Children from five years up like robots they can pose, arm and take to pieces. We need a take-apart toy robot figure with light and sound. It carries a shield and a toy blaster, and comes apart with the blunt toy screwdriver that is packed with every set.

A child poses the figure by hand and expects the pose to stay, however carelessly it was put back together. Whatever the child takes off must come away without wires or plugs. The eyes and the chest light up while a sound plays. A parent changes the cells, and a child must not be able to reach them without a tool. The figure lives indoors, is handled roughly and stands on a shelf between games.

It is a middle-priced toy, so cost matters, but not at the expense of posing. The maker is a toy moulder with hand assembly lines. Its moulds can have plain slides but no unscrewing cores, and nobody reams or machines a moulding afterwards.

| Target or limit | Value |
|---|---|
| Yearly volume | 100,000 |
| Standing height | 250 to 330 mm |
| Mass with cells, shield and blaster | at most 450 g |
| Load in each hand, arm straight out | 30 g |
| Poses that hold, at least | shoulder 120° forward, elbow 75°, hip 65° forward, knee 50°, head 40° each way |
| Standing | unaided, also in a lean on both feet |
| Turns of the toy screwdriver to free a fastener | at most 6 |
| Tip of the toy screwdriver | cross, 10 mm over rounded ends, blades 2.5 mm thick and 3.5 mm long |
| Supply | 4.5 V |
| Standards | EN 71-1, EN IEC 62115 |

**Design reasoning**

**What the poses ask of the joints**

I take 400 g as the working mass, or 3.9 N. A figure tips once its weight passes the toes, and I make the foot reach 52 mm ahead of the ankle. The ankles together therefore never hold more than 3.9 N × 52 mm = 0.20 N m, or 0.10 N m each on two feet.

A straight arm is 46 + 34 + 13 = 93 mm from shoulder to grip. A 30 g weapon whose centre lies 25 mm past the grip gives 0.035 N m there, and the arm's own weight brings it to about 0.05 N m. A straight leg of some 60 g, centred 90 mm from the hip, asks 0.053 N m. These are small torques, so no joint needs a motor or a metal bearing. The harder part is holding them after a child has done the assembly.

**One big bolt for thirteen places**

Ten limb joints and three pieces of armour each need a bolt. Several bolt lengths would suit each place better, but a child would mix them up. I use one ABS bolt, 23 mm long under the head, with a 9 mm thread. Its cross recess is 10.6 mm long, 3 mm wide and 4 mm deep, which clears the given driver tip.

The thread covers 9.5 mm. With a pitch of 1.25 mm it would take 7.6 turns to run that out, over the limit. A pitch of 2.5 mm frees the bolt in fewer than five. The hollow shank has about 24 mm² at its first thread root, so at 40 MPa it parts near 950 N.

**Threads without unscrewing cores**

A shell wall of 1.3 mm holds about half a turn of this thread, so each bolt needs a proper nut. I split every nut along its axis. Each half carries three ridges of 160° that stop short of the parting, so it draws straight out of the mould. The six ridges bear on about 55 mm², which is 17 MPa when the bolt parts.

Knee, ankle, elbow and chest nuts are cemented into pockets. Each half has one dog, 3 or 4.4 mm wide, in a notch of its own, so the halves can't be swapped or turn.

**Poses that don't depend on a tight bolt**

The simplest joint clamps the limb under the bolt's head and relies on friction. The pose then depends on how hard the child turned the driver, and moving the limb can undo the bolt. I separate the two jobs.

At hips and shoulders a hollow spigot is trapped in the body. The limb turns on its 13 mm journal, and the bolt's head seats on the spigot's end with 0.3 mm of end play left for the limb. A key on the spigot runs in a sector of the limb and stops it.

Knees, ankles and elbows are forks. A tongue 6, 4 or 5 mm thick turns on the bolt's plain shank, with 0.15 mm of play on each side. Flats on the tongue meet the floor of the fork as stops.

An acetal leaf holds the pose in all ten joints. It is 0.9 mm thick on a span of 15.2 mm and gives about 18 N/mm. On the tooth between two 45° notches it is bent by 0.6 mm, so its nose pushes with 10.8 N. Without any friction that gives:

- 10.8 N × 9.7 mm = 0.105 N m at knees and ankles, against 0.10 N m
- 10.8 N × 9.0 mm = 0.097 N m at elbows, against about 0.025 N m
- 10.8 N × 6.35 mm = 0.069 N m at hips and shoulders, against 0.053 N m

Friction on the flanks and in the nose's guide should raise these to about 0.25, 0.24 and 0.19 N m, an estimate to be tested. Acetal creeps, so a spring may lose the 0.15 mm of preload that play leaves it. Then 8.1 N remains: 0.079 N m at knees and ankles, 0.051 N m at hips and shoulders. The price is that poses come in steps: 12° in the forks and 18° on the spigots.

**Neck, wrists, weapons and shoulder guards**

Neck and wrists should turn smoothly, so flanged stems are trapped between shells with a rubber ring beside the flange. The 1.5 mm cord sits in a 1.2 mm gap and is squeezed by a fifth. Another ring of the wrist's size, in each fist's 11 mm bore, grips the peg of shield or blaster.

The shoulder guards cover the shoulder bolts. They clip on 5 mm pegs and flip up by 80° to let the driver in. Each jaw is sprung 0.2 mm by its peg, and that is the brake.

**Light, sound and cells stay in the trunk**

Everything electric sits in head and torso, so no lead crosses a joint that comes apart. Three cells in series give 4.5 V. Three AAA cells side by side need 31.5 mm of height and the speaker's seat 30.6 mm, but the flat of the back is only 60 mm high. Three LR44 cells in a row need a well of 23.6 × 11.8 mm.

An average draw of 25 mA through 16 ohm costs 0.4 V, so new cells leave 4.1 V. One board carries the switch that the back button presses, and is to carry the voice chip, which isn't in the model yet. Four 3 mm LEDs light the eyes and the two chest windows. Twelve 0.8 mm wires end in four keyed plugs, and the four for the eyes pass through the hollow neck.

The cell door lies flush in a rebate, so there is no edge to grip. A tab holds one end. A captive M2 screw in a brass insert holds the other, and the toy screwdriver is far too big for it.

**Shells for 100,000 a year**

At this volume moulds pay for themselves, and ABS suits shells that are handled roughly and joined with solvent. Most walls are 1.3 mm. Limb shells part across the joint axis and are drawn along it, so wells, hubs and pivot holes need no slides. Spigots take one slide for their notches, neck and fists one for their hollows; foot and bolt take two, and the shoulder guard takes four blades behind its jaws. Lenses are clear blue polycarbonate. The springs are acetal, because they bend at every click.

Because nobody reams, two close pins in two round holes would fight the moulds' scatter. Sole and blaster therefore have one close pin in a round socket, one in a slot that points at it, and looser guide pins.

**Bought parts**

Thirty 2.3 × 8 mm thread-forming screws close the shells and hold the board. Speaker, switch, LEDs, cells, O-rings, plugs, coil contact, door screw and insert are catalogue items.

**Putting it together, and taking it apart**

1. Close the head round lens, LEDs and neck. Cement the halves of spigots, shin nuts and blaster together, the handle to the shield, the soles to the feet and the lenses to the chest plate.
2. Load the torso back with insert, contacts, speaker, button and board, and the front with the chest nut and two LEDs.
3. Lay in shoulder spigots and head, plug in the leads and close the torso.
4. Close the pelvis round the waist's two eyes and the hip spigots. The waist is fixed.
5. Close the limbs round springs, shin nuts and fists, then cement in the nuts of knees, ankles and elbows.
6. Bolt on limbs and armour, and clip on the shoulder guards.
7. Push in the weapons, then fit cells and door.

The child undoes only step 6 and the weapons. A parent opens only the door.

**Check against the brief**

- Volume: every shell comes from a mould; 1.3 million bolts and a million springs a year need multi-cavity tools. To be proven in production.
- Height: met, 300 mm.
- Mass: 350 to 400 g estimated; to be weighed.
- 30 g in each hand: met at the elbow without counting friction. At the shoulder creep can leave 0.051 N m against about 0.05 N m, so friction there must be measured. The rings of wrist and grip are to be tested.
- Held poses: the angles are met by the notches and stops, but creep can leave the hip 0.051 N m against the 0.050 N m that a straight leg asks at 72°, so friction there must be measured too. The last notches are at 140° or more at the shoulder, 84° at the elbow, 72° at the hip and 60° at the knee. The head turns 45° each way on its ring.
- Standing and leaning: new ankle springs just cover two feet without friction, but crept ones don't. To be tested, above all on one foot; if friction falls short, the leaf must get stiffer.
- Turns: met, fewer than five.
- Driver tip: met, the recess narrows to 10.2 × 2.6 mm at its floor, against 10 × 2.5 mm.
- Light during a sound: not shown; the chip and the LEDs' switch must first be laid out on the board.
- No wires or plugs at parts that come off: met.
- Supply: met, 4.5 V nominal.
- Cells out of a child's reach: met, only a small screwdriver opens the door. Its strength in rough handling is to be tested.
- Standards: to be tested.
- Cost: not costed; to be worked out before release. The many small mouldings and the hand assembly are the price of joints that hold.

The elbow is the weakest place. I estimate that it starts to yield when about 20 N prises the fist sideways, and is damaged from about 40 N. Forced against its stop, it dents inside from about 14 N at the fist. The slim tongue and lugs are the trade for a slim arm, but a child's hands reach such forces in rough play. The model still has this elbow; before release it must get a sturdier tongue, lugs and stops, at the price of a thicker arm, and be tested. The blaster has sharp inside corners, which must be rounded, and a side pull on the shield is still to be calculated at its peg and tested. Gates on nuts, bolts, springs and spigots must be trimmed flush, because their neighbours lie within a few tenths of a millimetre.

design.py (build123d, millimetres) builds the pieces and their assembly, and ends with product, the parts list, where each made piece names the folder of its shop programs. Its other words: bodies: what moves as one, the first standing still; joins: how the copies of a body hold; joints: a tree, each at 0 in the pose drawn; flexible: thin and springy; stops: copies that meet at the end of a range; cables: drawn only; order: each copy with the way it comes from, and how far; show: about six seconds of the product at work; yearly: how many are made in a year; spec: the ratings, loads, sizes and flows of such a product; drives: what moves each axis; tools: tool points with their payload. Part 1 of 4:

FILE: design.py
"""Take-apart robot figure with light and sound: moulded shells, posed by hand and held together by big plastic bolts."""
import math
from functools import cache, partial

from build123d import *


# Outlines are drawn as (u, v) on one of three planes and raised to a height h along its normal.
SIDE, FACE, PLAN = Plane.YZ, Plane.XZ, Plane.XY  # h runs to the figure's left, forward, and up
FAR = 150  # beyond every piece

# Moulding
WALL, STOUT_WALL = 1.3, 1.5  # of the shells, and of the wrist's stem and the shield's handle
RIB = 1.1
DRAFT = 1
BORE_DRAFT = 0.7
PLAY, CAGE_PLAY = 0.3, 0.15  # on the diameter of what turns, and on each side of a trapped flange
CEMENT = 0.06  # play on the diameter of pins that are solvent-cemented
RING_CORD, RING_GAP = 1.5, 1.2  # the rubber rings that brake neck, wrists and weapons, and the gap that squeezes them by a fifth
LEAD_IN = 0.5

# Shell screws: thread-forming pan heads in bosses that spigot into the other half
SCREW_D, SCREW_L, SCREW_HEAD_D, SCREW_HEAD_H = 2.3, 8, 4.4, 1.9
PILOT_D, PILOT_L, CLEAR_D, BOSS_D, WELL_D, TUBE_D = 1.8, 19, 2.6, 4.6, 5, 7.4
BOSS_SPIGOT, SCREW_SEAT = 1, 2.5  # both from where the halves meet
PIN_D, PIN_L = 3, 5
PIN_TRAVEL, PIN_PLAY = 0.3, 0.4  # a slotted socket is drawn out so far each way; play on the diameter of pins that only guide
DOWEL_D, DOWEL_L = 2, 2.5  # line up the halves of a limb or a spigot

# Orange bolts
THREAD_D, THREAD_ROOT_D, THREAD_PITCH = 9, 7, 2.5  # right-handed
GROOVE_W, FLANK_SLOPE, THREAD_PLAY = 0.8, 0.5, 0.3  # width at the root
NUT_TURNS, RIDGE_ANGLE = 3, 160  # every nut is moulded in two halves, each with a ridge in every turn; they bear 1350 N, and the bolt parts at 950 N
HEAD_AF, HEAD_D, HEAD_H = 14.5, 16.2, 6
CROSS_L, CROSS_W, CROSS_DEPTH = 10.6, 3, 4
BOLT_CORE_D = 4.5
BOLT_L, PLAIN_L = 23, 13.5  # one bolt fits all thirteen places; the tongues turn on its plain shank
BOLT_HOLE_D, BOLT_WELL_D, BOLT_RIM_D, HUB_D = 9.4, 16.6, 19.4, 12.2
EYE_D, FORK_PLAY = 9.2, 0.15  # the pivot holes of knees, ankles and elbows, and the play on each side of their tongues

# Click spring: an acetal leaf on two ledges, whose nose stands in the notches of a tongue or spigot
# It gives 18 N/mm and is bent 0.6 on a tooth (1.2% strain): 0.25 N m at knees and ankles, 0.24 at elbows, 0.19 at hips and shoulders, with the bolt loose or tight
LEAF_L, LEAF_W, LEAF_END_W, LEAF_T, LEAF_SPAN = 17.6, 9, 4, 0.9, 15.2  # it tapers toward its ends, and so is strained evenly
LEAF_GAP, LEDGE_END, LEDGE_DEPTH = 1.95, 10, 4.6  # from the notched rim to the leaf; how far the ledges reach along it and away from the rim
NOSE_W, NOSE_L, NOSE_TIP, NOSE_PRELOAD = 1.5, 4, 0.6, 0.35  # the play of the pivot takes 0.2 of the preload
NOTCH_FLANK, NOTCH_DEPTH, FORK_CLICK, SPIGOT_CLICK = 45, 0.6, 12, 18  # slope of the flanks, depth, and degrees from notch to notch

# Nuts of knees, ankles, elbows and chest: two halves, cemented in a pocket against its floor, each with a dog of its own width
NUT_D, NUT_L = 12.6, 9.5
NUT_DOGS, DOG_L, NUT_ENTRY = {1: 3, -1: 4.4}, 1.1, 1.65

# Threaded spigots of shoulders and hips, and the nut in each shin: two halves, trapped between the shells
JOURNAL_D, JOURNAL_PLAY, CLICK_R = 13, 0.2, 6.35  # at its root; its radius under the click spring
FIRST_RIDGE = 5.5 * THREAD_PITCH  # under the bolt's head
BARREL_D, BARREL_L = 19, 19
BARREL_BORE = 16.6
FLANGE_T, FLANGE_TOP = 1.8, 9.7
HIP_FLANGE, SHOULDER_FLANGE = (26, 10.7, 2.4), (24, 11.6, 1.8)  # diameter, lower flat and thickness: each goes only into its own cage, and only with its key up
HIP_END_WALL, SHOULDER_END_WALL, SPIGOT_DOWELS = 3.2, 1.6, [(0, -8.5), (0, -16)]
SHOULDER_NOTCH = 4  # from the key to the nearest notch
KEY_R, KEY_H, KEY_ANGLE = 9, 5, 40
END_PLAY, HUB_TUBE_D, HUB_NECK_D = 0.3, 18.6, 15.7  # the bolt's head seats on the spigot and stands clear of the limb, so that posing can't undo it
SHIN_NUT_L, SHIN_NUT_FLANGE, SHIN_NUT_FLANGE_Z = 20.5, (13.4, 17), -17

# Axes, from the floor and the figure's middle
LEG_X, HIP_Z, THIGH_L, SHIN_L = 39, 152, 63, 63
ANKLE_Z = HIP_Z - THIGH_L - SHIN_L
ARM_X, SHOULDER_Z, UPPER_ARM_L, ELBOW_X = 62, 236, 46, 5
WRIST_X, FOREARM_L, FIST_L = 15, 34, 13
NECK_Z, FLAP_Z = 250, 6.5

# Ranges from the upright figure with hanging arms; forward is positive, but for the knee
NECK_RANGE, SHOULDER_RANGE, FLAP_RANGE, ELBOW_RANGE = (-45, 45), (-45, 150), (0, 80), (0, 90)
HIP_RANGE, KNEE_RANGE, ANKLE_RANGE = (-30, 80), (0, 60), (-15, 15)

# Thigh, about the hip axis; rows are (z, front, back, inner side, outer side, fullness)
THIGH_ROWS = [(-53.05, -11.5, 11.5, -11.5, 12, 2.8), (-48, -14.5, 13.5, -13.5, 14, 2.8), (-38, -17, 15.5, -15.3, 16, 2.7), (-27, -17.5, 16, -15.8, 16.5, 2.7), (-22, -17.3, 16, -14, 16.3, (3, 2.7)),
              (-17, -16.8, 15.8, -10.5, 16, (3.8, 2.7)), (0, -15.3, 15, -10.5, 13.8, (4.5, 3.2)), (7, -13.4, 13.3, -10.4, 12.6, (4.5, 3.2)), (12, -9.2, 9.2, -10, 10, (4.5, 3.2)), (15, -3, 3, -8.5, 5.5, (4, 3))]
HIP_FACE, HIP_SEAT = 11, 7.5  # the face at the spigot's shoulder, and the underside of the bolt's head
THIGH_SCREWS, THIGH_DOWELS = [(1, -29, 5), (0, -44, 4)], [(-8, -15), (8, -15)]
TONGUE_RIB, TONGUE_ROOT = (5.6, -52.5, 6.9, -41), 10.3  # two ribs in each half carry the knee's tongue into the side wall; half the width of its root
THIGH_RIB_Z, THIGH_RIB_PITCH, THIGH_RIBS = -25, 5, 5
THIGH_PANEL = [(-4, -11), (-11, -7), (-13, -20), (-14.5, -38), (-11, -49.5), (-7.5, -40), (-3, -23), (9, -19), (11, -9, -2.5)]
THIGH_SPINE = [(0.45, [(-1, -1.5), (5.5, -1.5), (5.8, -13), (8.5, -23), (1, -41), (-1, -41)]), (0.95, [(-1, -11), (5, -24), (0.3, -37.5), (-1, -37.5)]),
               (0.7, [(-1, -39), (2.6, -39), (7.5, -51.5), (-1, -51.5)])]  # three plates, and how proud each stands
TONGUE_T, LUG_R, FORK_FLOOR = 3, 9.7, 10  # half the thickness of the knee's tongue
SLOT_T = TONGUE_T + FORK_PLAY

# Shin, about the knee axis
SHIN_ROWS = [(FORK_FLOOR - SHIN_L, -11.5, 11.5, -13, 13, 3.2), (-45, -12, 13, -14.3, 14.3, 2.8), (-30, -13, 16.5, -16.3, 16.3, 2.7), (-17, -13, 15.5, -16, 16, 2.7), (-FORK_FLOOR, -11.5, 12.5, -14.5, 14.5, 3)]
LUG_FACE, LUG_SEAT = 14.5, 9.3
ANKLE_LEDGE = [(-11.2, 5.5), (11.2, 5.5), (11.2, FORK_FLOOR + 1), (-11.2, FORK_FLOOR + 1)]
KNEE_NUT, ANKLE_NUT, CAP_T, CAP_PLUG_L = LUG_FACE - NUT_L, 3.5, 1, 1.4  # the floors of the nuts' pockets
SHIN_SCREWS, SHIN_DOWELS = [(5.5, -19, 4), (3, -43, 3)], [(9, -29), (-5.4, -44.5)]
SHIN_BOLT_Z, SHIN_BOLT_SEAT = -22, 24.5
SHIN_PEG_Z, SHIN_PEG_D = -38, 4
SHIN_PANEL = [(-3, -13), (9, -13), (12, -30), (8, -47), (-1, -47), (1, -32)]
SHIN_LINES = [(-11, -40), (-7, -42.5), (-3, -42)], [(-11, -46), (-7, -48.5), (-3, -48.5)]

# Shin guard; rows are (z, half width, back, front, fullness)
GUARD_BASE = 7
SHIN_GUARD_ROWS = [(-59, 14, 0, 17.5, 2.2), (-50, 15, 0, 19.5, 2.1), (-35, 17, 0, 23, 2.1), (-20, 18.8, 0, 26, 2.1), (-5, 18.5, 0, 28, 2), (6, 17.5, 0, 29.5, 2), (12, 17, 0, 31.5, 2), (18, 17, 0, 35, 2)]
SHIN_GUARD_EDGE = [(-55.6, 30), (-55, 17), (-51, 15.8), (-43, 16.8), (-30, 14.5), (-20, 10.2), (-4, 10.5), (2.5, 16), (10.5, 26.5), (13.6, 29), (14, 40)]  # (z, h) of its rear edge
SHIN_GUARD_RING = 27.6
SHIN_GUARD_GEM = [(25.5, [(-8, 8.5), (8, 8.5), (0, -6)]), (28.6, [(-7.8, 8.4), (7.8, 8.4), (0, -5.7)]), (33.5, [(-1.6, 5.4), (1.6, 5.4), (0, 2.6)])]
SHIN_GUARD_PLATES = [[(0.6, -12.6), (4.6, -12.6), (8.2, -2), (5.4, -3.5)], [(11.6, -7), (14.2, -5), (15, -16), (12.6, -21), (11.2, -17)], [(10.8, -22), (12.6, -23.5), (9.5, -33), (8, -32)]]
SHIN_GUARD_TONGUE = [(0, -38), (1.6, -37), (2.2, -32.6), (6.4, -31), (5.4, -50), (2.8, -52.6), (0, -53)]
SHIN_GUARD_RIVETS, RIVET_D, SMALL_RIVET_D = [(0, -42), (0, -47.5)], 3.6, 2.2

# Foot, about the ankle axis: half outlines at rising heights above the floor
SOLE_T = 1
FOOT_LEVELS = [(SOLE_T, [(6.5, -52), (13, -46.5), (18, -21), (22.5, -16), (23.5, 2), (23, 20), (17.5, 33), (8, 38)]),
               (5, [(6.4, -51.8), (12.8, -46.3), (17.8, -20.9), (22.3, -15.9), (23.3, 2), (22.8, 19.9), (17.3, 32.8), (7.9, 37.8)]),
               (12, [(5.8, -49), (11.4, -44), (16.3, -20.4), (21.3, -15), (22.2, 2), (21.6, 19), (16.3, 31), (7.4, 35.8)]),
               (17.5, [(4.6, -38), (8.6, -35), (14, -19.5), (18, -14.3), (19, 2), (18.5, 18), (14.3, 28), (6.5, 32.5)]),
               (23.5, [(6.5, -17.6), (9.5, -17.2), (11.2, -15.8), (12.4, -13), (13.5, 2), (13.5, 17), (11, 24), (5.2, 27.5)]),
               (27.5, [(6.5, -15.6), (9.3, -15.4), (10.6, -14.4), (10.8, -12.6), (11, 2), (11, 16), (9, 22), (4.5, 24.5)])]
FOOT_SADDLE = [(-11.2, 12), (-10.8, -4, 1.6), (-1, -11.5), (8, -11.8, 1.8), (18, -4), (19.5, 12)]
FOOT_TEETH = [(2.6, -54, 8.6, -43), (11, -37.5, 21, -30.5), (18, -13, 28, -2), (18, 2, 28, 22)]  # corner to corner
FOOT_BAND, FOOT_TOOTH_H = 4.6, 11.4
FOOT_TONGUE_T, FOOT_PAD_D = 2, 14
ANKLE_SLOT_T = FOOT_TONGUE_T + FORK_PLAY
SOLE_DATUM, SOLE_SLOT = (0, 29), (0, -36)  # two close pins set the sole, in a round socket and in a slot; it is solvent-cemented to the rim and the ends of the bosses
SOLE_GUIDES = [(-12, 4), (12, 4)]

# Pelvis, about the hip axis: half outlines at rising distances from the parting
PELVIS_LEVELS = [(0, [(27.3, 20), (27.3, 0), (22, -13), (9, -15)]), (11, [(27, 19.7), (27, 0.2), (20.5, -12.5), (8.8, -14.7)]),
                 (16.5, [(24.5, 19.5), (22.5, 6), (14, -11.5), (8, -14)]), (19.5, [(19, 17), (17, 9), (10.5, -9), (6, -11)])]
PELVIS_BELT = [(25.6, 19.3), (24.3, 11.5)]
PELVIS_BELT_STEP = [(0, 15.3), (8, 15.3), (10, 17.3), (24.6, 17.3), (24.2, 14.8), (10.6, 14.8), (8.6, 12.8), (0, 12.8)]
BELT_FRONT = 20.5
PELVIS_HORN = [(0, [(22.6, 19), (23.6, 25), (26.6, 25), (27.1, 19)]), (17, [(22.9, 18.2), (23.2, 20), (24, 20), (24.3, 18.2)])]
PELVIS_DISC_D, PELVIS_DISC = 35, (21.3, -18.5, 27.5, 0)
CODPIECE = [(0, [(7.2, 4.4), (13.8, -15.3)]), (19, [(6.2, 2.6), (11, -14.6)]), (25.5, [(3.8, -0.5), (8.5, -13.6)])]
PELVIS_PLATES = [[(8.6, 9.6), (12.8, 9.6), (9.4, -1.5), (7.4, 2.5)], [(14, 10), (16.2, 10), (10.6, -7.5), (9.6, -4.5)]]
PELVIS_BADGE, PELVIS_RIVET, PELVIS_SLOT = [(7.2, 10.8), (4.2, 3.6)], (0, 7.6), [(10.5, 8.2), (8.9, 2.6)]
CODPIECE_MARK = [(3, -12.4), (6, -12.4), (4.5, -10)]
WAIST_EAR, WAIST_EAR_D, WAIST_EAR_H = (19, 14.3), 7.4, 4  # two eyes of the torso, threaded on the bosses of the upper screws and clamped by them
PELVIS_SCREWS = [*[(s * WAIST_EAR[0], WAIST_EAR[1], -WAIST_EAR_H) for s in (-1, 1)], (0, -3, 12)]

# Torso, about the shoulder axis
TORSO_TOP, WAIST_Z = 12, HIP_Z + PELVIS_LEVELS[0][1][0][1] - SHOULDER_Z
TORSO_ROWS = [(WAIST_Z, 20.5, 14, 15.5, 2.6), (-58, 23, 15, 16.5, 2.6), (-50, 28, 16.5, 18, 2.7), (-40, 35, 18, 21, 2.7), (-30, 41.6, 19, 25, 2.6),
              (-19, 44.6, 19.5, 27, 2.6), (-8, 43, 19.5, 26, 2.6), (2, 38.8, 18.5, 22.5, 2.8), (8, 35.8, 17, 18.5, 3), (TORSO_TOP, 33.5, 15.5, 16, 3.2)]
WAIST_KEY, WAIST_KEY_DEPTH = [(10, 1), (10, -1.7), (14, -1.7), (14, -3.7)], 8
ABDOMEN_PLATES = [[(9.5, -39), (11.5, -43), (8.5, -47)], [(8, -48), (12, -51.5), (9, -55.5)], [(8, -56.5), (11, -59), (11, -63.3)]]
ABDOMEN_INSETS = [[(5.6, -41), (3.6, -44.6)], [(5.4, -49.6), (6.6, -51.5), (4.4, -54)], [(5.2, -57.4), (3.4, -60)]]
ABDOMEN_RIBS = [[(13.2, -45), (16.5, -50), (14, -55)], [(12.6, -58.4), (17.5, -56.6), (20, -52)]]
ABDOMEN_VENT, ABDOMEN_VENT_PITCH, ABDOMEN_VENTS = (12.4, -63.2, 13.5, -60), 1.9, 3
TORSO_SCREWS = [(s * u, v, h) for s in (-1, 1) for u, v, h in [(11.5, -58, 4), (34, -29, 6), (20, 1.5, 9)]]
CHEST_BOLT_Z, CHEST_BOLT_SEAT = -4.5, 32
CHEST_NUT, CHEST_POCKET_L = 19, 6
WIRE_FORK, WIRE_FORK_H = (0.85, -27, 2.05, -22), 17  # two blades that pinch the leads of the chest lights
CHEST_PEGS = [(-11, -33), (11, -33)]
BACK_FACE = -22.5
BACKPACK = [(-8, [(24.5, 7.5), (29, -2), (29, -34), (20.5, -54.5)]), (BACK_FACE, [(23.8, 6.5), (28, -2.2), (28, -33.8), (19.8, -53.5)])]

# Chest plate
CHEST_BACK = -3
CHEST_ROWS = [(-62, 32, 0, 19.5, 2.7), (-56, 32.8, 0, 21, 2.7), (-50, 34.3, 0, 23.3, 2.7), (-44, 37, 0, 27, 2.7), (-38, 42, 0, 30, 2.7), (-30, 47, 0, 32.3, 2.7), (-19, 49.3, 0, 33.5, 2.7),
              (-8, 47.5, 0, 32, 2.7), (2, 42.8, 0, 28.7, 2.7), (9, 39.3, 0, 25, 2.7), (14, 37.8, 0, 22, 2.6), (16.5, 36.5, 0, 18.5, 2.5)]
CHEST_ARCH = [(8.8, -40.5), (16, -45.5), (20.6, -56.8), (45, -57.3), (45, -70)]
CHEST_NECKLINE = [(3.5, 8.9), (21, 16.2), (21, 25)]
HEAD_ROOM_D = 48.4  # the helmet turns within this
FIN, FIN_FRONT = [(24.6, 15.4), (29, 30), (43.7, 30), (38.4, 12.6), (35.6, 12.6), (35.6, 15.4)], 5
FIN_PANEL, FIN_RIVETS = [(28.4, 17), (31.6, 27.4), (40.2, 27.2), (36.9, 16.6)], [(35.2, 24.4), (33.6, 19.4)]
FIN_RIB, FIN_RIB_STEP, FIN_RIBS = (39.4, 17.6, 40.7, 18.8), (0.95, 3.1), 3
CHEST_BORDER, CHEST_BORDER_W = [(42, -8), (28, -4.6), (24.6, -8.6), (24.6, -14), (18.4, -24.6), (22.6, -31), (35.5, -29.6)], 4.2
BORDER_SLOT_W, BORDER_SLOT_L, BORDER_PITCH = 1.4, 2.6, 3.1
CHEST_WINDOW, CHEST_WINDOW_RIVET = [(29.6, -13), (42, -14), (42.6, -20), (38.6, -26), (26, -26), (24.4, -23.8), (28, -18.4)], (29.8, -10.4)
CHEST_LOUVRE, LOUVRE_STEP = [(31, -14.7), (36.2, -15.1), (36.5, -16.2), (41, -16.5), (41, -17.9), (30.2, -17.4)], (-1.6, -4.8)
COLLAR_PANEL, COLLAR_RIVETS = [(5.2, 6), (17.6, 12.4), (18.3, 10), (11.4, -0.6)], [(16, 9.6), (10.8, 2.4)]
COLLAR_RIBS = [[(13.9, 9.4), (13.5, 7.4), (10.2, 5), (7.6, 5.6)], [(13.4, 5.9), (14.2, 5)], [(12.3, 5), (13.1, 4.1)]]
CHEST_NOTCH, CHEST_MARKS = [(2.9, 8), (2.3, 6)], [[(24.2, 13.2), (26.8, 13), (25.2, 10.6)], [(32.6, 10.6), (35, 12), (34.6, 8.8)]]
CHEST_STRIPE = [(25, 5.8), (17, -4), (17, -12.5), (10, -24), (18, -37.6)]
CHEST_GROOVES = [[(20, 11), (12, -2), (12, -11.5), (6.4, -20.5)], [(38, -1.5), (35, 0.5), (27, 1), (20.3, -6.5), (20.3, -13), (13.8, -24.4), (20.5, -35.5), (33, -35)], [(22.5, 9), (28, 7), (37, 6.4)]]
CHEST_BADGE, CHEST_BADGE_BARS = [(3.3, -22.4), (6, -33), (4, -35.6)], (-25.4, -29, -32.6)
CHEST_VENT, CHEST_VENT_PITCH, CHEST_VENTS = (-0.7, -20, 0.7, -15.2), 2.8, 4
CHEST_SKIRT_RIBS = [[(22, -44), (45, -43.2), (45, -46.6), (23.5, -47.2)], [(24.5, -49), (45, -48.6), (45, -51.6), (25.5, -52)]]
LENS = [(15, -27.5), (15, -21.5), (21.5, -3), (28.5, 9.5), (37.5, 13), (50, 5), (59, -2), (59.5, -17), (44.5, -35), (33.5, -42), (21, -39)]
LENS_FRONT, LENS_APEX = 34, (17, -24.5, -14)  # its rim runs from that outline toward one point, and so is nearly square to its faces
LENS_GAP, LENS_T = 0.45, 1.6
LENS_PEGS, LENS_PEG_D, LENS_PEG_PLAY = [(29, -0.6), (26, -34.8)], 2, 0.2

# Head, about the foot of the neck axis
HELMET_ROWS = [(-6, 17.8, 17, 18, 2.2), (2, 19.2, 18.5, 19.4, 2.2), (10, 19.7, 20, 20.2, 2.2), (18, 19.7, 20.5, 20.6, 2.2), (26, 19, 20, 20.3, 2.2),
               (33, 16.5, 17.5, 18.5, 2.1), (38, 12.6, 13.5, 15, 2), (41.3, 7.6, 8.5, 10, 2), (43, 2.5, 3, 3.5, 2)]
CREST_ROWS = [(21, 1.4, 18, 21.8, 2), (26.5, 4.4, 21.5, 23.8, 2.2), (33, 5.6, 20.6, 23, 2.4), (38, 5.8, 18.6, 21, 2.4), (42, 5.6, 15.5, 16.5, 2.4), (46, 4.2, 10, 9.5, 2.2), (49.6, 1.2, 3, 3, 2)]
HELMET_CHIN, HELMET_NAPE = [(5.2, 0.2), (6, -1.6), (20.5, 1.8), (30, 1.8), (30, -12)], [(30, 1.8), (30, -12)]
HORN = [(0, [(8.4, 38), (11.8, 43.6), (14.6, 34)]), (8, [(8.5, 36), (11.6, 41.6), (14, 31.6)]), (15.4, [(8.7, 30), (10.5, 33.4), (12.4, 27)])]
EAR, EAR_DEPTH = [(18.2, 2.4), (20.4, 3), (21.3, 34), (19.8, 45.4), (18.2, 44), (18.4, 28)], (-6.5, 3.5)
EAR_KNOB = [(19.6, 32), (22.6, 35), (22.6, 39), (19.6, 41.5)]
BROW = [(0, 17), (13, 22.8), (13.8, 26), (12, 35.5), (9, 33.5), (9.2, 25.2), (0, 20.6)]
EYE = [(4.4, 16.1), (9.5, 15.7), (14, 18.6), (14.6, 22.2), (4.4, 17.7)]
CHEEK, CHEEK_VENT = [(6.1, -3), (5.5, 10), (18.4, 14.8), (18.4, -3)], [(7.8, 1.8), (7.4, 8.4), (16.2, 11.8), (16.2, 4.2)]
CHEEK_BAR, CHEEK_BAR_PITCH = [(8.6, 3.9), (15.4, 5.9)], 2.1
MASK = [(17.5, [(1.5, 15.6), (5, 10), (4.8, 3), (2.6, 0.6)]), (20.6, [(1.3, 15.3), (4.6, 9.8), (4.4, 3.1), (2.3, 0.8)]), (22.8, [(0.3, 13.6), (0.6, 9.5), (0.6, 3.6), (0.3, 2)])]
MASK_CHEVRON, MASK_CHEVRON_PITCH, MASK_CHEVRONS = [(-2.8, 6.4), (0, 3.8), (2.8, 6.4)], 1.9, 4
GEM, GEM_BARS, GEM_RIVET = [(0, 36), (3, 30.5), (2.4, 26), (0, 23)], (25.9, 29.4, 31.6), (0, 27.6)
HELMET_SCREWS = [(-10.5, 11, 5), (10.5, 11, 5), (0, 33, 8)]
EYE_LENS, EYE_LENS_H = [(15.2, 23), (15.2, 15), (6.5, 14.9), (4, 14)], (7.4, 9)
EYE_LENS_EAR, EYE_PEGS = 27.5, [(-8, 24.6), (8, 24.6)]
SLEEVE_FORK = (1.4, 14.2, 2.7, 16.6)  # two blades that pinch the sleeve of the eyes' leads
NECK_D, NECK_ENDS = 16, (-8.2, 6.4)
NECK_FLANGE_D, NECK_FLANGE_Z, NECK_LUG = 20.4, -5.6, (2, 13.2)
NECK_KEY, NECK_KEY_DEPTH = (-10.2, 3.2, 10.2, 5), 9.5
NECK_MOUTH = [(4.6, 1.8), (3.2, -1.6)]

# Light and sound
CELL_D, CELL_H, CELLS = 11.6, 5.4, 3  # LR44
CELL_Z, CELL_AXIS_H, CELL_WELL_L = -43, -14.5, 23.6
CONTACT_T, CONTACT_W, CONTACT_TAIL_W, CONTACT_TAIL_L = 0.25, 7, 3, 4.5
CONTACT_R, CONTACT_L, CONTACT_FOLD, CONTACT_LEAF, CONTACT_TIP = 0.5, 11.2, 160, 5.1, 1.2
COIL_WIRE, COIL_D, COIL_TURNS, COIL_FREE, COIL_FITTED = 0.5, (6.5, 3.5), 3.5, 8, 4.2  # the minus contact gives 0.9 N/mm: 3.4 N on cells of 5.4, and 2.3 N on cells of 5.0
CELL_BASE = COIL_FITTED - CELL_WELL_L / 2
DOOR = [(-17.5, CELL_Z - 8), (14.5, CELL_Z - 8), (20.5, CELL_Z - 3.5), (20.5, CELL_Z + 3.5), (14.5, CELL_Z + 8), (-17.5, CELL_Z + 8)]
DOOR_T, DOOR_GAP, DOOR_TAB_W, DOOR_TAB_L, DOOR_TAB_T, DOOR_SWING = 2, 0.2, 9, 2.5, 1.5, 15  # it lies flush in a rebate, and swings out about its tab
DOOR_SCREW, DOOR_SCREW_SEAT, DOOR_BOSS_D, DOOR_FLOOR = (16.6, CELL_Z), BACK_FACE + 1.8, 6.6, 1.2
DOOR_SCREW_D, DOOR_SCREW_HEAD, DOOR_SCREW_L, SCREW_WAIST_D, SCREW_WAIST_L = 2, (4, 1.6), 8, 1.4, 5  # it floats 3.4 in the door, and leaves the insert after 3
RETAINER_D, RETAINER_BORE, RETAINER_T = 4, 1.35, 0.4
INSERT_D, INSERT_L = 3, 4
INSERT_HOLE_D, INSERT_HOLE_L = 2.7, 5  # as moulded, at its mouth; the insert is set hot, and its knurl melts into the wall
INSERT_H = DOOR_SCREW_SEAT + SCREW_WAIST_L
BOARD, BOARD_T, BOARD_H = (-26, -33.5, 26, -14), 1.2, -9.5
BOARD_SCREWS = [(-20.5, -29.5), (20.5, -29.5)]
WIRE_D, SLEEVE_D, SLEEVE_Z = 0.8, 2.8, (-7, 17)
POLE_PITCH, SOCKET_W, SOCKET_H, PLUG_H, PLUG_GRIP = 1.5, 3.5, 4.5, 5.6, 0.04  # JST ZH, held by friction
SOCKETS = {"cells": (2, (0, -30.7)), "speaker": (3, (-2, -16.8)), "eyes": (4, (-10, -16.8)), "chest": (4, (11, -30.7))}  # poles and middle, on the side of the board that faces the open torso
BUTTON_AT, BUTTON_D, BUTTON_FLANGE_D, BUTTON_STROKE = (-20, -19), 7, 9.4, 0.25
BUTTON_PLAY, PROP_W = 0.5, 5.6  # free travel, so that no tolerance holds the switch down; the post that backs the board there
SPEAKER_AT, SPEAKER_SEAT = (0, -12), BACK_FACE + WALL + 1
SPEAKER_D, SPEAKER_H, SPEAKER_RIM, SPEAKER_RIM_H, SPEAKER_TRAY, SPEAKER_FLOOR, SPEAKER_CUP, SPEAKER_VENT = 28, 5, 2, 0.6, 2.6, 22, 13.5, 2.2
SOUND_HOLE_D, SOUND_RINGS = 2.8, [(0, 1), (4.8, 6), (9.6, 12)]
SWITCH_W, SWITCH_H, SWITCH_BODY_H, SWITCH_PLUNGER_D, SWITCH_SPAN, SWITCH_LEGS = 6, 5, 3.5, 3.5, 9, 4.5
LED_D, LED_FLANGE_D, LED_H, LED_LEGS, LED_PITCH = 3, 3.8, 5.2, 4, 2.54
CHEST_LEDS, CHEST_LED_H = [(-32.5, -18.6), (32.5, -18.6)], 17.6
EYE_LEDS, EYE_LED_H = [(-10, 18.2), (10, 18.2)], EYE_LENS_H[0] - LED_H - 0.1

# Upper arm with the shoulder block, about the shoulder axis; rows as for the thigh
ELBOW_R, ELBOW_FLOOR, ELBOW_TONGUE_T = 9, 9.3, 2.5
ELBOW_SLOT_T = ELBOW_TONGUE_T + FORK_PLAY
ELBOW_ROOT = 7.6  # half the width of the tongue where it runs into the walls
BLOCK_TOP = 13
UPPER_ARM_ROWS = [(ELBOW_FLOOR - UPPER_ARM_L + 0.2, -7.5, 8, -2, 12, 2.6), (-33, -10.3, 10.5, -5, 15, 2.6), (-24, -12.8, 12.5, -8.5, 16.3, 2.6), (-15, -12.2, 12.5, -10.6, 13.5, (3, 2.6)),
                  (-8, -11.8, 11.8, -11.4, 11.5, (3.6, 2.6)), (6, -11.8, 11.8, -11.5, 10.5, (3.6, 2.4)), (BLOCK_TOP, -11.6, 11.6, -11.5, 10, (3.4, 2.2))]
UPPER_ARM_PARTING = [(-33, ELBOW_X), (-12, 0)]
SHOULDER_FACE, SHOULDER_SEAT, SHOULDER_BOSS = 12, 9.5, 17.5
UPPER_ARM_SCREWS = [(0, -16, 2), (0, -28, 5)]
UPPER_ARM_DOWELS = [(-7.2, -22), (7, -22)]
BICEPS_PLATES = [(0.5, [(-3, -4.5), (3.5, -4.5), (9.5, -12), (11.5, -29), (8, -34), (2, -34), (-2.5, -27), (-5.5, -12)]), (1, [(-1, -8), (2.5, -8), (6, -14), (7.6, -28), (5.6, -31.5), (3.4, -31.5), (-2, -15)])]
UPPER_ARM_LINES = [[(-8, -21.5), (-4, -23), (10, -22)], [(-7.5, -26.2), (-3.5, -27.6), (9, -27)], [(-6.5, -31.6), (8, -32.4)]]
BICEPS_LINES = (-18.5, -23)  # across the plates
FLAP_PEG_D, FLAP_PEG_START, FLAP_PEG_END = 5, 12, 14.2

# Shoulder guard, about its pegs: half outlines seen from above, at rising heights
FLAP_LEVELS = [(-38, [(-12, 15.6), (8, 15), (19, 12.6), (23.5, 4.5)]), (-18, [(-12, 18.2), (9, 17.4), (19, 14.2), (25, 4.5)]),
               (-2, [(-12, 18.2), (8, 17.4), (17.5, 14.2), (23.6, 4.5)]), (18, [(-12, 17.6), (7, 16.8), (15, 13.4), (18.5, 4.5)])]
FLAP_EDGE = [(-33.9, 30), (-33.5, 17.6), (-19.5, 8.5), (-17, 3), (-15.6, -6), (-2.5, -8.4), (8.5, -1), (14.6, 13.5), (15, 30)]  # (z, h) of its inner edge
FLAP_NOTCH, FLAP_PANEL = [(4.5, 9.4), (11.5, 16)], [(4, 6.4), (13, 7.4), (13.2, -17.5), (4, -24.5)]
FLAP_RIM = [(-11, 11), (2.6, 11), (2, 7.4), (-4.2, -2.4), (-4, -5), (0.6, -5.6), (-1.4, -9.6), (3.2, -10.2), (1.2, -18), (-11, -18)]
FLAP_STRIPE, FLAP_STRIPE_PITCH = [(0, -4), (4, -4), (5, -6.4), (12, -3.4), (12.6, -7.6), (4, -11), (3, -8.6), (0, -8.6)], 8.5
CLIP_Y, CLIP_R, CLIP_PRELOAD, CLIP_THROAT, CLIP_SLIT = (12.2, 13.8), 4.3, 0.2, 4.1, 13  # the jaws are drawn unloaded; the peg springs each open by the preload, and so they brake the guard

# Forearm, about the elbow axis
FOREARM_ROWS = [(-FOREARM_L + 0.2, -9.4, 9.4, 5.5, 24.2, 2.9), (-29, -10.6, 10.6, 2.5, 23.8, 2.8), (-22, -12.3, 12.3, -3.5, 20.3, 2.6), (-14, -11.5, 11.8, -8, 14.5, 2.6), (-ELBOW_FLOOR, -9, 10.4, -8.4, 10.4, 3)]
FOREARM_PARTING = [(-27.6, WRIST_X), (-11, 0)]
ELBOW_OUTER, ELBOW_INNER = 9.4, 9.5
ELBOW_NUT = 3.9  # the floor of the pocket; the nut stands out of it as a ring
FOREARM_SCREWS = [(0, -17.2, 5.6), (0, -23.7, 11.2)]
FOREARM_DOWELS = [(-7.2, -16.4), (7.2, -16.4)]
FOREARM_WEB, FOREARM_WEB_H = (-2.4, -28.3, 2.4, -26.2), 9.6  # ties the lower screw's tube to the cage
FOREARM_RIB, FOREARM_RIB_PITCH, FOREARM_RIBS = [(4.6, -13), (16, -9.5), (16, -11.7), (4.6, -15.2)], 3.3, 5
WRIST_D, WRIST_STEM, WRIST_FLANGE_D, WRIST_FLANGE_Z = 10, 6.2, 14.4, 2

# Forearm guard, about the elbow axis; rows as for the thigh
BRACER_BASE = 7
BRACER_ROWS = [(-37, -14, 24.5, 0, 27.5, 3.2), (-30, -15.6, 24, 0, 28.8, 3.2), (-18, -16, 20.5, 0, 29.3, 2.9), (-6, -14.6, 16, 0, 28.3, 2.6), (6, -12.8, 12.8, 0, 28, 2.4),
               (14, -10.2, 10.2, 0, 29, 2.2), (24, -7, 7, 0, 31.5, 2)]
BRACER_EDGE = [(-33.5, 40), (-33, 12), (-30, 8), (-22, 8), (-9, 18), (0, 21), (9, 22), (19.5, 27.6), (19.9, 40)]
BRACER_PLATE = [(5, -15), (13, -15), (18, -22), (18, -30), (5, -30)]
BRACER_LINES = (-22, -24.6, -27.2)  # zigzags on the plate, run straight along the draw
BRACER_SPINE, BRACER_BAR = [(3.5, -12), (5.5, -17), (2.5, -30)], (1, -15, 4.4, -9.8)
BRACER_PEGS = [(-5.5, -20.5), (5.5, -20.5)]

# Fist, about the wrist
FIST = [(-11.8, 0), (12, 0), (13.8, -12), (11, -23.5), (-3, -26.6), (-12.4, -16)]
FIST_T, FIST_CHAMFER, FIST_BORE_D, FIST_MOUTH = 12, 2.2, 11, 0.7
PEG_D = FIST_BORE_D - 0.2  # of both weapons, with the bore's draft
GRIP_RING_BORE, GRIP_RING_H, GRIP_GLAND_D, GRIP_GLAND_L, BUSH_RIM_T = 10, 7.5, 13.1, 1.9, 1  # a ring in the fist's bore holds a weapon with 19 N, and a bush keeps it in
FIST_KNUCKLES = [(5.8, [(11.6, -22.4), (11.4, -24.3), (0, -27.4), (-3.5, -27.4), (-13.2, -16.6), (-11, -15)]), (8, [(11, -2), (13.4, -2), (15, -12), (13, -19), (11, -19)]), (7, [(-11, -2.5), (-13, -3.5), (-13.4, -12), (-11, -13.5)])]
FIST_GROOVES = [[(-0.8, -6.4), (-1, -2.8)], [(-6.4, -10.6), (-9.4, -9.8)], [(-6.4, -14.6), (-9.4, -15)], [(-2.4, -19.2), (-3.4, -22.6)], [(4.6, -17.8), (8.4, -21.2)]]
FIST_RUNG, FIST_RUNG_STEP, FIST_RUNGS, FIST_RIVET = (6.8, -6.2, 8.8, -4.8), (0.2, -2.1), 6, (4.2, -4.6)

# Shield, about its boss; its face is bent round a vertical axis
SHIELD_R, SHIELD_SKIRT, SHIELD_RIM_W, SHIELD_RIM_H = 60, 2.6, 3.4, 1.2
SHIELD = [(0, 41.2, 0.6), (13.5, 38, -4), (32, 13, 0.6), (26.5, -20, -4), (8, -48.5), (0, -54)]
SHIELD_FIELD = [(0, 34.4, 0.3), (8.6, 32.6, -4), (25.4, 9.8, 0.5), (21.4, -15.8, -3.8), (3.2, -42.6), (0, -44.8)]
SUNBURST = [(8, 21.5, -1.7), (22.6, 7.6, 0.4), (19.2, -13.5, -1.7), (6, -26.5), (9.4, -13.6, -6.8), (9.8, 13.4)]
SUN_RAYS = range(-56, 57, 16)
STAR = [(6, 11.5, 30), (-6, -11.5, -33)]  # half width, root and tip of each point
SHIELD_BOSS = [(14, -2.4), (13.7, 2.6), (12.9, 3.4), (11.2, 3.4), (10.8, 2.6), (10.2, 2.6), (9.5, 4.4), (6.6, 5), (6, 5)]
SHIELD_DOME_H, BOSS_NOTCHES, STAR_RIVETS = 7, 8, [(0, 24.5), (0, -27)]
SHIELD_PINS, SHIELD_PIN_PLAY = [(0, 22.5), (-14.5, -12), (14.5, -12)], 0.15
HANDLE_FRONT = -11
HANDLE_PLATE = [(10, 26), (18.5, 11), (18.5, -23), (12.5, -38), (6, -45)]
SPIKES, SPIKE_W, SPIKE_H = [((14.5, 15), (28.5, 31)), ((15, -29), (26, -50.5))], 22, 4
HANDLE_AXIS, HANDLE_POST, HANDLE_PEG_L = -27.6, (-6, -20, 6, -8), 19
HANDLE_RIB_END, HANDLE_RIB_H = 23, 9.5

# Blaster, about the top of its grip: blocks as (half thickness, chamfer, outline)
BLASTER_BLOCKS = [(7.5, 1.5, [(-29.5, 31), (-25.5, 34), (-12.5, 33), (-7, 27), (-1, 26.5), (-1, 18.5), (-16.5, 18.5), (-25.5, 22)]),
                  (8.5, 2.2, [(-7.5, 27.5), (-5, 30), (13.5, 30), (13.5, 9), (-2.5, 9), (-2.5, 15), (-7.5, 19.5)]),
                  (12.5, 3.2, [(9, 32.5), (19.5, 32), (17.5, 9.5), (7.5, 9.5)]),
                  (11.3, 3.2, [(12, 30.5), (31, 30), (29.5, 7), (10.5, 7)]),
                  (12.5, 3.2, [(25.5, 31.5), (34, 32), (38, 21.5), (35, 2.5), (27.5, 2.5), (22.5, 10.5)]),
                  (9.5, 2.2, [(31, 22), (45, 22), (44.5, 7.2), (30, 7.2)]),
                  (7.5, 2.2, [(38, 20), (90, 20.5), (84, 7.5), (38, 8)]),
                  (5.5, 1.5, [(29.5, 13), (81, 13), (76, 1), (29.5, 1)]),
                  (13.2, 2.2, [(-23, 11.5), (-17, 15), (18, 14.5), (29.5, 3), (25, -1), (-16, 1), (-23, 7)]),
                  (8, 1.5, [(-15.5, 5.5), (-15.5, 0.5), (-7, -4), (17, -4), (30, -3.5), (33, -0.5), (28, 5.5)]),
                  (5.2, 1.2, [(17, 0.5), (28, 0.5), (27, -13.5), (16.5, -13.5)]),
                  (6.8, 1.6, [(16, -9.5), (21, -9), (24.5, -5.5), (35, -6), (36.5, -3.5), (54.5, -4), (56, -8), (50, -16.5), (19.5, -15.5), (15.5, -13)])]
BLASTER_FINS = [(2.4, [(64, 26), (72.5, 26.5), (74.5, 24.5), (80, 23.5), (81, 19.5), (64, 19.5)]), (3.1, [(68, 23.3), (79.6, 23.2), (80.4, 19.6), (68, 19.6)]),
                (2.4, [(-24, 22), (-16.5, 19.5), (-16.5, 14), (-21, 11.5)])]
STOCK_RIBS = [(3.1, [(-24 + 0.7 * k, 19.8 - 1.9 * k), (-17.5, 18.2 - 1.3 * k), (-17.5, 17.3 - 1.3 * k), (-23.7 + 0.7 * k, 18.7 - 1.9 * k)]) for k in range(3)]
STOCK_RIB_DRAFT = 3
BLASTER_PLATES = [(13.2, [(7, 11), (16, 11), (21.5, 4.5), (6, 4.5)]), (12.5, [(28.2, 28), (32, 28), (32.6, 18.8), (29.8, 16.8), (27, 18.8)])]
BLASTER_RIVETS = [(13.9, (8.2, 9.7), 1.3), (13.9, (15.2, 9.7), 1.3), (13.9, (7.7, 5.8), 1.3), (13.9, (18.6, 5.8), 1.3), (12.85, (-7.5, 10.5), 1.3), (7.15, (49.5, 15.5), 2)]  # on the face at h, place and diameter
BLASTER_POCKETS = [(7.5, [(-23.6, 30.6), (-20.8, 30.6), (-23.6, 27.8)]), (7.5, [(-10.6, 24.6), (-8.4, 24.6), (-8.4, 20.6), (-10.6, 20.6)])]
BLASTER_LINES = [(8.5, [(0, 17.2), (2.8, 17.2), (4, 19.2), (7, 19.2)]), (5.5, [(38, 3.2), (50, 3.2), (51, 4.8), (60, 4.8)]), (5.5, [(70.2, 4.8), (75, 4.8)]), (7.5, [(81, 12), (82.4, 15.8), (84, 15.8)]),
                 (6.8, [(18.5, -12), (28, -12), (29, -10.8), (32, -10.8)]), (6.8, [(46.4, -10.8), (51, -10.8)]), *[(5.2, [(18.3, -5 - 1.4 * k), (21.6 - 0.6 * k, -5 - 1.4 * k)]) for k in range(3)]]
BLASTER_SLOTS = [(7.5, (47.5, 15.5), (79, 15.5), 2.8), *[(8.5, (-3, 26 - 2.4 * k), (6, 26 - 2.4 * k), 1.4) for k in range(3)], (12.5, (27.5, 13), (31.5, 13), 2.3), (12.5, (29.5, 8.5), (31, 8.5), 2.3),
                 (13.2, (29.6, 26.2), (30.6, 26.2), 1.5), (13.2, (29.4, 23.6), (30.6, 23.6), 1.5), (13.2, (29.7, 20), (29.9, 20), 2.6),
                 (9.5, (38.8, 17), (41.2, 17), 2.2), (9.5, (38.6, 12), (41, 12), 2.2), (13.2, (-15.5, 10.5), (1.5, 10.5), 2), (7.5, (-16.2, 25), (-15.8, 25), 6.6),
                 *[(6.8, (33 + 4.8 * k, -9), (35.5 + 4.8 * k, -12.8), 2) for k in range(3)], *[(5.5, (61.5 + 3.6 * k, 6), (61.5 + 3.6 * k, 4), 1.4) for k in range(3)],
                 *[(13.2, (-14 + 1.9 * k, 8), (-12 + 1.9 * k, 4.8), 0.9) for k in range(7)]]  # on the face at h, from, to and width
GRIP_Z, GRIP_L = -4, 23
GRIP_GROOVE, GRIP_GROOVE_PITCH, GRIP_GROOVES = (0.5, -14.2, 7, -13.4), 2.4, 4
GRIP_WALL, GRIP_RIB, GRIP_PLUG_Z = 2.6, (4.1, -3.5, 5.4, 13.5), -23  # the grip's walls run on as two ribs through the body, and a pin closes its tip
BLASTER_DATUM, MUZZLE_SLOT = (0, 5), (80, 15.5)  # two close pins set the halves, in a round socket over the grip and in a slot; the rims are solvent-cemented all round

BLASTER_GUIDES, BLASTER_PIN_L = [(-22, 28), (2.5, 18), (30, 23), (54.5, 10.5), (47, -10)], 3

POSE = {"shoulder": (22, 14), "guard": (74, 33), "elbow": (48, 48), "wrist": (-15, -6)}
SHIELD_TURN, BLASTER_TURN = 0, 7  # in the bores of the fists


# ---------------------------------------------------------------- Sketches and features that all mouldings share


def tan(angle):
    return math.tan(math.radians(angle))


def polar(radius, angle, u=0, v=0):
    return u + radius * math.cos(math.radians(angle)), v + radius * math.sin(math.radians(angle))


def flip(corners):
    """The same outline on the other side of the middle."""
    return [(-u, *rest) for u, *rest in corners]


def pair(*outlines):
    return [*outlines, *map(flip, outlines)]


def both(half):
    """A symmetric outline from one half of it."""
    right = [(*corner, 0)[:3] for corner in half]
    left = [(-u, v, right[k - 1][2] if k else 0) for k, (u, v, _) in enumerate(right)][::-1]
    return [c for c in right[:-1] + right[-1:] * bool(right[-1][0])] + left[:-1] + left[-1:] * bool(right[0][0])


def rect(u0, v0, u1, v1):
    return [(u0, v0), (u1, v0), (u1, v1), (u0, v1)]


def slot(a, b, width):
    """A slot with round ends about the points a and b."""
    way = math.degrees(math.atan2(b[1] - a[1], b[0] - a[0]))
    r = width / 2
    return [polar(r, way - 90, *a), (*polar(r, way - 90, *b), r), polar(r, way + 90, *b), (*polar(r, way + 90, *a), r)]


def band(line, width):
    """A strip along a bent line."""
    points = [Vector(p) for p in line]
    normals = [(b - a).normalized().cross(Vector(0, 0, 1)) for a, b in zip(points, points[1:])]
    mitres = [(m + n) / (1 + m.dot(n)) * (width / 2) for m, n in zip(normals[:1] + normals, normals + normals[-1:])]
    return [(q.X, q.Y) for q in [p + m for p, m in zip(points, mitres)] + [p - m for p, m in zip(points, mitres)][::-1]]


def sector(radius, start, end):
    """A slice of a disc, cut back to half its radius at the middle."""
    bow, middle = radius * (1 - math.cos(math.radians(end - start) / 4)), (start + end) / 2
    return [(*polar(radius, start), bow), (*polar(radius, middle), bow), polar(radius, end), (*polar(radius / 2, end), -bow / 2), (*polar(radius / 2, middle), -bow / 2), polar(radius / 2, start)]


def outline(corners, inset=0):
    """The face inside corners (u, v, bow), drawn in by inset. bow: how far the side to the next corner arches outward."""
    points, bows = [Vector(c[:2]) for c in corners], [(*c, 0)[2] for c in corners]
    sides = list(zip(points, points[1:] + points[:1]))
    turn = math.copysign(1, sum(a.cross(b).Z for a, b in sides))
    normals = [(b - a).normalized().cross(Vector(0, 0, turn)) for a, b in sides]
    spreads = [2 * turn * math.degrees(math.atan(2 * bow / (b - a).length)) for (a, b), bow in zip(sides, bows)]
    meeting = [(normals[k - 1].rotate(Axis.Z, spreads[k - 1]), normals[k].rotate(Axis.Z, -spreads[k])) for k in range(len(points))]
    moved = [p - (m + n) * (inset / (1 + m.dot(n))) for p, (m, n) in zip(points, meeting)]
    edges = [Edge.make_three_point_arc(p, (a + b) / 2 + n * (bow - inset), q) if bow else Edge.make_line(p, q)
             for p, q, (a, b), n, bow in zip(moved, moved[1:] + moved[:1], sides, normals, bows)]
    return Face(Wire(edges))


def stack(plane, levels, wall=0):
    """A faceted body through outlines (h, corners), from its open side to its top. With wall: the room inside it."""
    way = math.copysign(1, levels[-1][0] - levels[0][0])
    drops = [math.copysign(1, wall)] + [0.6] * (len(levels) - 2) + [1]
    with BuildPart() as body:
        loft([plane.offset(h - way * wall * drop) * outline(corners, wall) for (h, corners), drop in zip(levels, drops)], ruled=True)
    return body.solid()


def pad(plane, corners, h0, h1, draft=DRAFT, inset=0):
    """An outline, true at h0, raised to h1 with draft; a negative draft widens it."""
    with BuildPart() as body:
        if draft:
            loft([plane.offset(h0) * outline(corners, inset), plane.offset(h1) * outline(corners, inset + abs(h1 - h0) * tan(draft))], ruled=True)
        else:
            extrude(plane.offset(h0) * outline(corners, inset), abs(h1 - h0), dir=plane.z_dir * (h1 - h0))
    return body.solid()


def post(plane, at, d, h0, h1, draft=BORE_DRAFT):
    """A round boss or hole, d across at h0."""
    foot = Plane(plane.from_local_coords((*at, h0)), x_dir=plane.x_dir + plane.y_dir * 0.3, z_dir=plane.z_dir * (h1 - h0))
    if draft:
        return Solid.make_cone(d / 2, d / 2 - abs(h1 - h0) * tan(draft), abs(h1 - h0), foot)
    return Solid.make_cylinder(d / 2, abs(h1 - h0), foot)


def bevelled(plane, corners, h0, h1, size=LEAD_IN):
    """A pad with draft whose top edge has a lead-in."""
    back = h1 - math.copysign(size, h1 - h0)
    lean = abs(back - h0) * tan(DRAFT)
    with BuildPart() as body:
        loft([plane.offset(h) * outline(corners, inset) for h, inset in [(h0, 0), (back, lean), (h1, lean + size)]], ruled=True)
    return body.solid()


def mouth(plane, at, d, h, way, size=0.4):
    """The lead-in chamfer of a hole that goes from h along way."""
    return post(plane, at, d + 2 * size, h, h + way * 2 * size, 45)


def pin(plane, at, d, h0, h1, size=0.3):
    """A pin, d across at h0, with a lead-in at its tip."""
    back = h1 - math.copysign(size, h1 - h0)
    return post(plane, at, d, h0, back) + post(plane, at, d - 2 * abs(back - h0) * tan(BORE_DRAFT), back, h1, 45)


def even(rows, count):
    """Rows at even steps, on curves that pass through the given ones and never overshoot them."""
    steps = [math.hypot(b[0] - a[0], max(abs(b[1] - a[1]), abs(b[2] - a[2]))) for a, b in zip(rows, rows[1:])]
    rates = [[(v - u) / h for u, v in zip(a, b)] for a, b, h in zip(rows, rows[1:], steps)]
    slopes = [rates[0], *([2 * p * q / (p + q) if p * q > 0 else 0 for p, q in zip(a, b)] for a, b in zip(rates, rates[1:])), rates[-1]]
    out = []
    for i in range(count):
        s, k = i * sum(steps) / (count - 1), 0
        while k < len(steps) - 1 and s > steps[k]:
            s, k = s - steps[k], k + 1
        t, h = s / steps[k], steps[k]
        out.append([(1 + 2 * t) * (1 - t) ** 2 * a + t * (1 - t) ** 2 * h * p + t * t * (3 - 2 * t) * b + t * t * (t - 1) * h * q
                    for a, b, p, q in zip(rows[k], rows[k + 1], slopes[k], slopes[k + 1])])
    return out


def level(parting, z):
    """The height at z of a parting line given as rising points (z, h)."""
    for (z0, h0), (z1, h1) in zip(parting, parting[1:]):
        if z < z1:
            return h0 + (h1 - h0) * max(z - z0, 0) / (z1 - z0)
    return parting[-1][1]


FLAT = ((0, 0),)


def arch(plane, row, base, tilt):
    """One section of a dome: a rounded arch over u0 to u1 whose feet run on below the parting."""
    z, u0, u1, top, fullness = row
    turns = [math.pi * k / 12 for k in range(7)]
    wide, high = [math.cos(t) ** (2 / fullness) for t in turns[:-1]] + [0], [math.sin(t) ** (2 / fullness) for t in turns]
    quarter = [(1, -2 * high[1]), (1, -high[1]), *zip(wide, high)]
    half, rise = (u1 - u0) / 2 * 6 / (5 + wide[1]), (top - base) * 3 / (2 + high[5])
    lean = min(1.5 * tan(DRAFT) * abs(rise), 0.3 * half)
    poles = [plane.from_local_coords(((u0 + u1) / 2 + a * (half - lean * b), z + tilt * abs(rise) * b, base + rise * b)) for a, b in quarter + flip(quarter[-2::-1])]
    curve = Edge.make_bspline(poles, [0] * 3 + list(range(len(poles) - 2)) + [len(poles) - 3] * 3, 3)
    return Wire([curve, Edge.make_line(poles[-1], poles[0])])


@cache
def dome(plane_is_side, rows, side, parting, wall):
    """See form()."""
    fine = even([(z, u0, u1, h1 if side > 0 else h0, n if not isinstance(n, tuple) else n[side > 0]) for z, u0, u1, h0, h1, n in rows], 80)
    low, high, moved = rows[0][0] + wall, rows[-1][0] - wall, []
    for k, (z, u0, u1, top, n) in enumerate(fine):
        a, b = fine[max(k - 3, 0)], fine[min(k + 3, len(fine) - 1)]
        d0, d1, dh = (wall * min(math.hypot(1, (b[i] - a[i]) / (b[0] - a[0])), 3 if wall > 0 else 1.5) for i in (1, 2, 3))
        moved.append([z, u0 + d0, u1 - d1, top - side * dh, n])
    kept = [r for r in moved if low + 0.2 < r[0] < high - 0.2 and r[2] - r[1] > 1.5 and side * (r[3] - level(parting, r[0])) > 0.8]
    if kept[0][0] < low + 2 + abs(wall):
        kept.insert(0, [low, *kept[0][1:]])
    if kept[-1][0] > high - 2 - abs(wall):
        kept.append([high, *kept[-1][1:]])
    count = min(max(round((high - low) / 4), 10), 18)
    sections = [arch(SIDE if plane_is_side else FACE, row, level(parting, row[0]), 1.5 * tan(DRAFT) * (1 - 2 * k / (count - 1)))
                for k, row in enumerate(even(kept if wall else fine, count))]
    return Solid.make_loft(sections)


def form(plane, rows, side, parting=FLAT):
    """The smooth skin of a half shell through rising rows (z, u0, u1, h0, h1, fullness), on one side of its parting.
    A symmetric body has rows (z, half width, back, front, fullness). Fullness 2 is an ellipse and 5 nearly square.
    The result gives the body that lies a given wall inside the skin."""
    rows = [row if len(row) == 6 else (row[0], -row[1], row[1], -row[2], *row[3:]) for row in rows]
    return partial(dome, plane is SIDE, tuple(rows), side, tuple(parting))


def beyond(plane, side, parting=FLAT):
    """All that lies on the other side of a parting line."""
    line = [(-FAR, parting[0][1]), *(parting if len(parting) > 1 else ()), (FAR, parting[-1][1]), (FAR, -side * FAR), (-FAR, -side * FAR)]
    if plane is SIDE:
        return pad(FACE, [(h, z) for z, h in line], -FAR, FAR, 0)
    return pad(SIDE, [(-h, z) for z, h in line], -FAR, FAR, 0)


def cut(*solids):
    add(list(solids), mode=Mode.SUBTRACT)


def within(body, solids):
    around = Solid.make_box(4 * FAR, 4 * FAR, 4 * FAR, Plane((-2 * FAR,) * 3)).cut(body)
    return [piece for solid in solids for piece in solid.cut(around).solids()]


def emboss(skin, height, *prisms):
    """Plates that follow the skin and stand proud of it."""
    add(within(skin(-height), prisms))


def engrave(skin, depth, *prisms):
    """Grooves and panels whose floor follows the skin."""
    cut(*[piece for prism in prisms for piece in prism.cut(skin(depth)).solids()])


def stand(skin, *solids):
    """Bosses and ribs that run from the parting up into the wall."""
    add(within(skin(WALL / 2), solids))


def socket(plane, at, outer, bore, h, side, reach=30):
    """A boss that is cored down to the wall, for a screw or a pin."""
    end = h + side * reach
    return post(plane, at, outer, h, end, -BORE_DRAFT).cut(post(plane, at, bore, h, end), mouth(plane, at, bore, h, side, 0.3))


def slotted_socket(plane, at, datum, outer, bore, h, side, reach=30, size=0.3):
    """A socket with a lead-in, drawn out along the line to the datum pin: it holds its own pin only across that line."""
    angle = math.degrees(math.atan2(datum[1] - at[1], datum[0] - at[0]))
    a, b = (polar(s * PIN_TRAVEL, angle, *at) for s in (-1, 1))
    end = h + side * reach
    boss = pad(plane, slot(a, b, outer), h, end, -BORE_DRAFT)
    return boss.cut(pad(plane, slot(a, b, bore), h, end, BORE_DRAFT), pad(plane, slot(a, b, bore + 2 * size), h, h + side * 2 * size, 45))


def facing(plane, at, h, side, hand=1):
    """A place on a plane of the left side, with z along side; hand -1 gives its mirror image."""
    origin, way = plane.from_local_coords((*at, h)), plane.z_dir * side
    origin, way = Vector(hand * origin.X, origin.Y, origin.Z), Vector(hand * way.X, way.Y, way.Z)
    return Plane(origin, x_dir=Vector(0, 0, 1).cross(way), z_dir=way).location


def screw_bosses(plane, screws, side):
    """Bosses with pilot holes, in the half that the screws bite into. screws: (u, v, h at which the halves meet there)."""
    return [socket(plane, (u, v), BOSS_D - 0.1, PILOT_D, h - side * BOSS_SPIGOT, side, 20) for u, v, h in screws]


def screw_tubes(plane, screws, side):
    """Tubes that take the screws' heads, in the other half."""
    return [post(plane, (u, v), TUBE_D, h, h + side * 40, -DRAFT) for u, v, h in screws]


def screw_holes(plane, screws, side):
    """Well, clearance hole, and the recess for the other half's boss."""
    holes = []
    for u, v, h in screws:
        seat = h + side * SCREW_SEAT
        holes += [post(plane, (u, v), WELL_D, seat, seat + side * 40, -DRAFT), post(plane, (u, v), CLEAR_D, h, seat, 0), post(plane, (u, v), BOSS_D, h + side * BOSS_SPIGOT, h, -5)]
    return holes


def dowels(plane, spots, side, parting=FLAT):
    """Sockets in the half on side 1, and posts with pins in the other."""
    if side > 0:
        return [socket(plane, at, DOWEL_D + 2 * RIB, DOWEL_D, level(parting, at[1]), 1, 20) for at in spots]
    return [post(plane, at, DOWEL_D + 0.8, h, h - 20, -DRAFT) + pin(plane, at, DOWEL_D - CEMENT, h, h + DOWEL_L) for at in spots for h in [level(parting, at[1])]]


def helical(section, turn):
    """A section (r, z), swept through so many degrees of the thread's helix, half on each side of the x axis."""
    rise = THREAD_PITCH * turn / 360
    with BuildPart() as ridge:
        sweep(FACE * outline(section), Edge.make_helix(THREAD_PITCH, rise, THREAD_D / 2), is_frenet=True)
    return Pos(0, 0, -rise / 2) * Rot(0, 0, -turn / 2) * ridge.solid()


def flanks(root, top, play=0):
    """The section of the thread's groove between two radii. With play: of the ridge that runs in it, and bears on its lower flank."""
    low, high = (GROOVE_W / 2 + (r - THREAD_ROOT_D / 2) * FLANK_SLOPE for r in (root, top))
    return [(root, -low + play / 15), (top, -high + play / 15), (top, high - play), (root, low - play)]


def advanced(depth):
    """The screw motion that takes a bolt so far in."""
    return Pos(0, 0, -depth) * Rot(0, 0, -360 * depth / THREAD_PITCH)


def nut_bore(top, length):
    return Pos(0, 0, top - length) * Solid.make_cylinder(BOLT_HOLE_D / 2, length)


def thread_room(head):
    """The clearance over the bolt's crests in a long nut, whose plain bore guides the shank; head is the height of the bolt's seat."""
    top, radius, step = head - FIRST_RIDGE + THREAD_PITCH * 0.7, THREAD_D / 2 + THREAD_PLAY, LEAD_IN
    low = head - FIRST_RIDGE - THREAD_PITCH * (NUT_TURNS + 0.2)
    with BuildPart() as room:
        with BuildSketch(Plane.XZ):
            Polygon((0, top + step), (radius - step, top + step), (radius, top), (radius, low), (radius - step, low - step), (0, low - step), align=None)
        revolve(axis=Axis.Z)
    return room.solid()
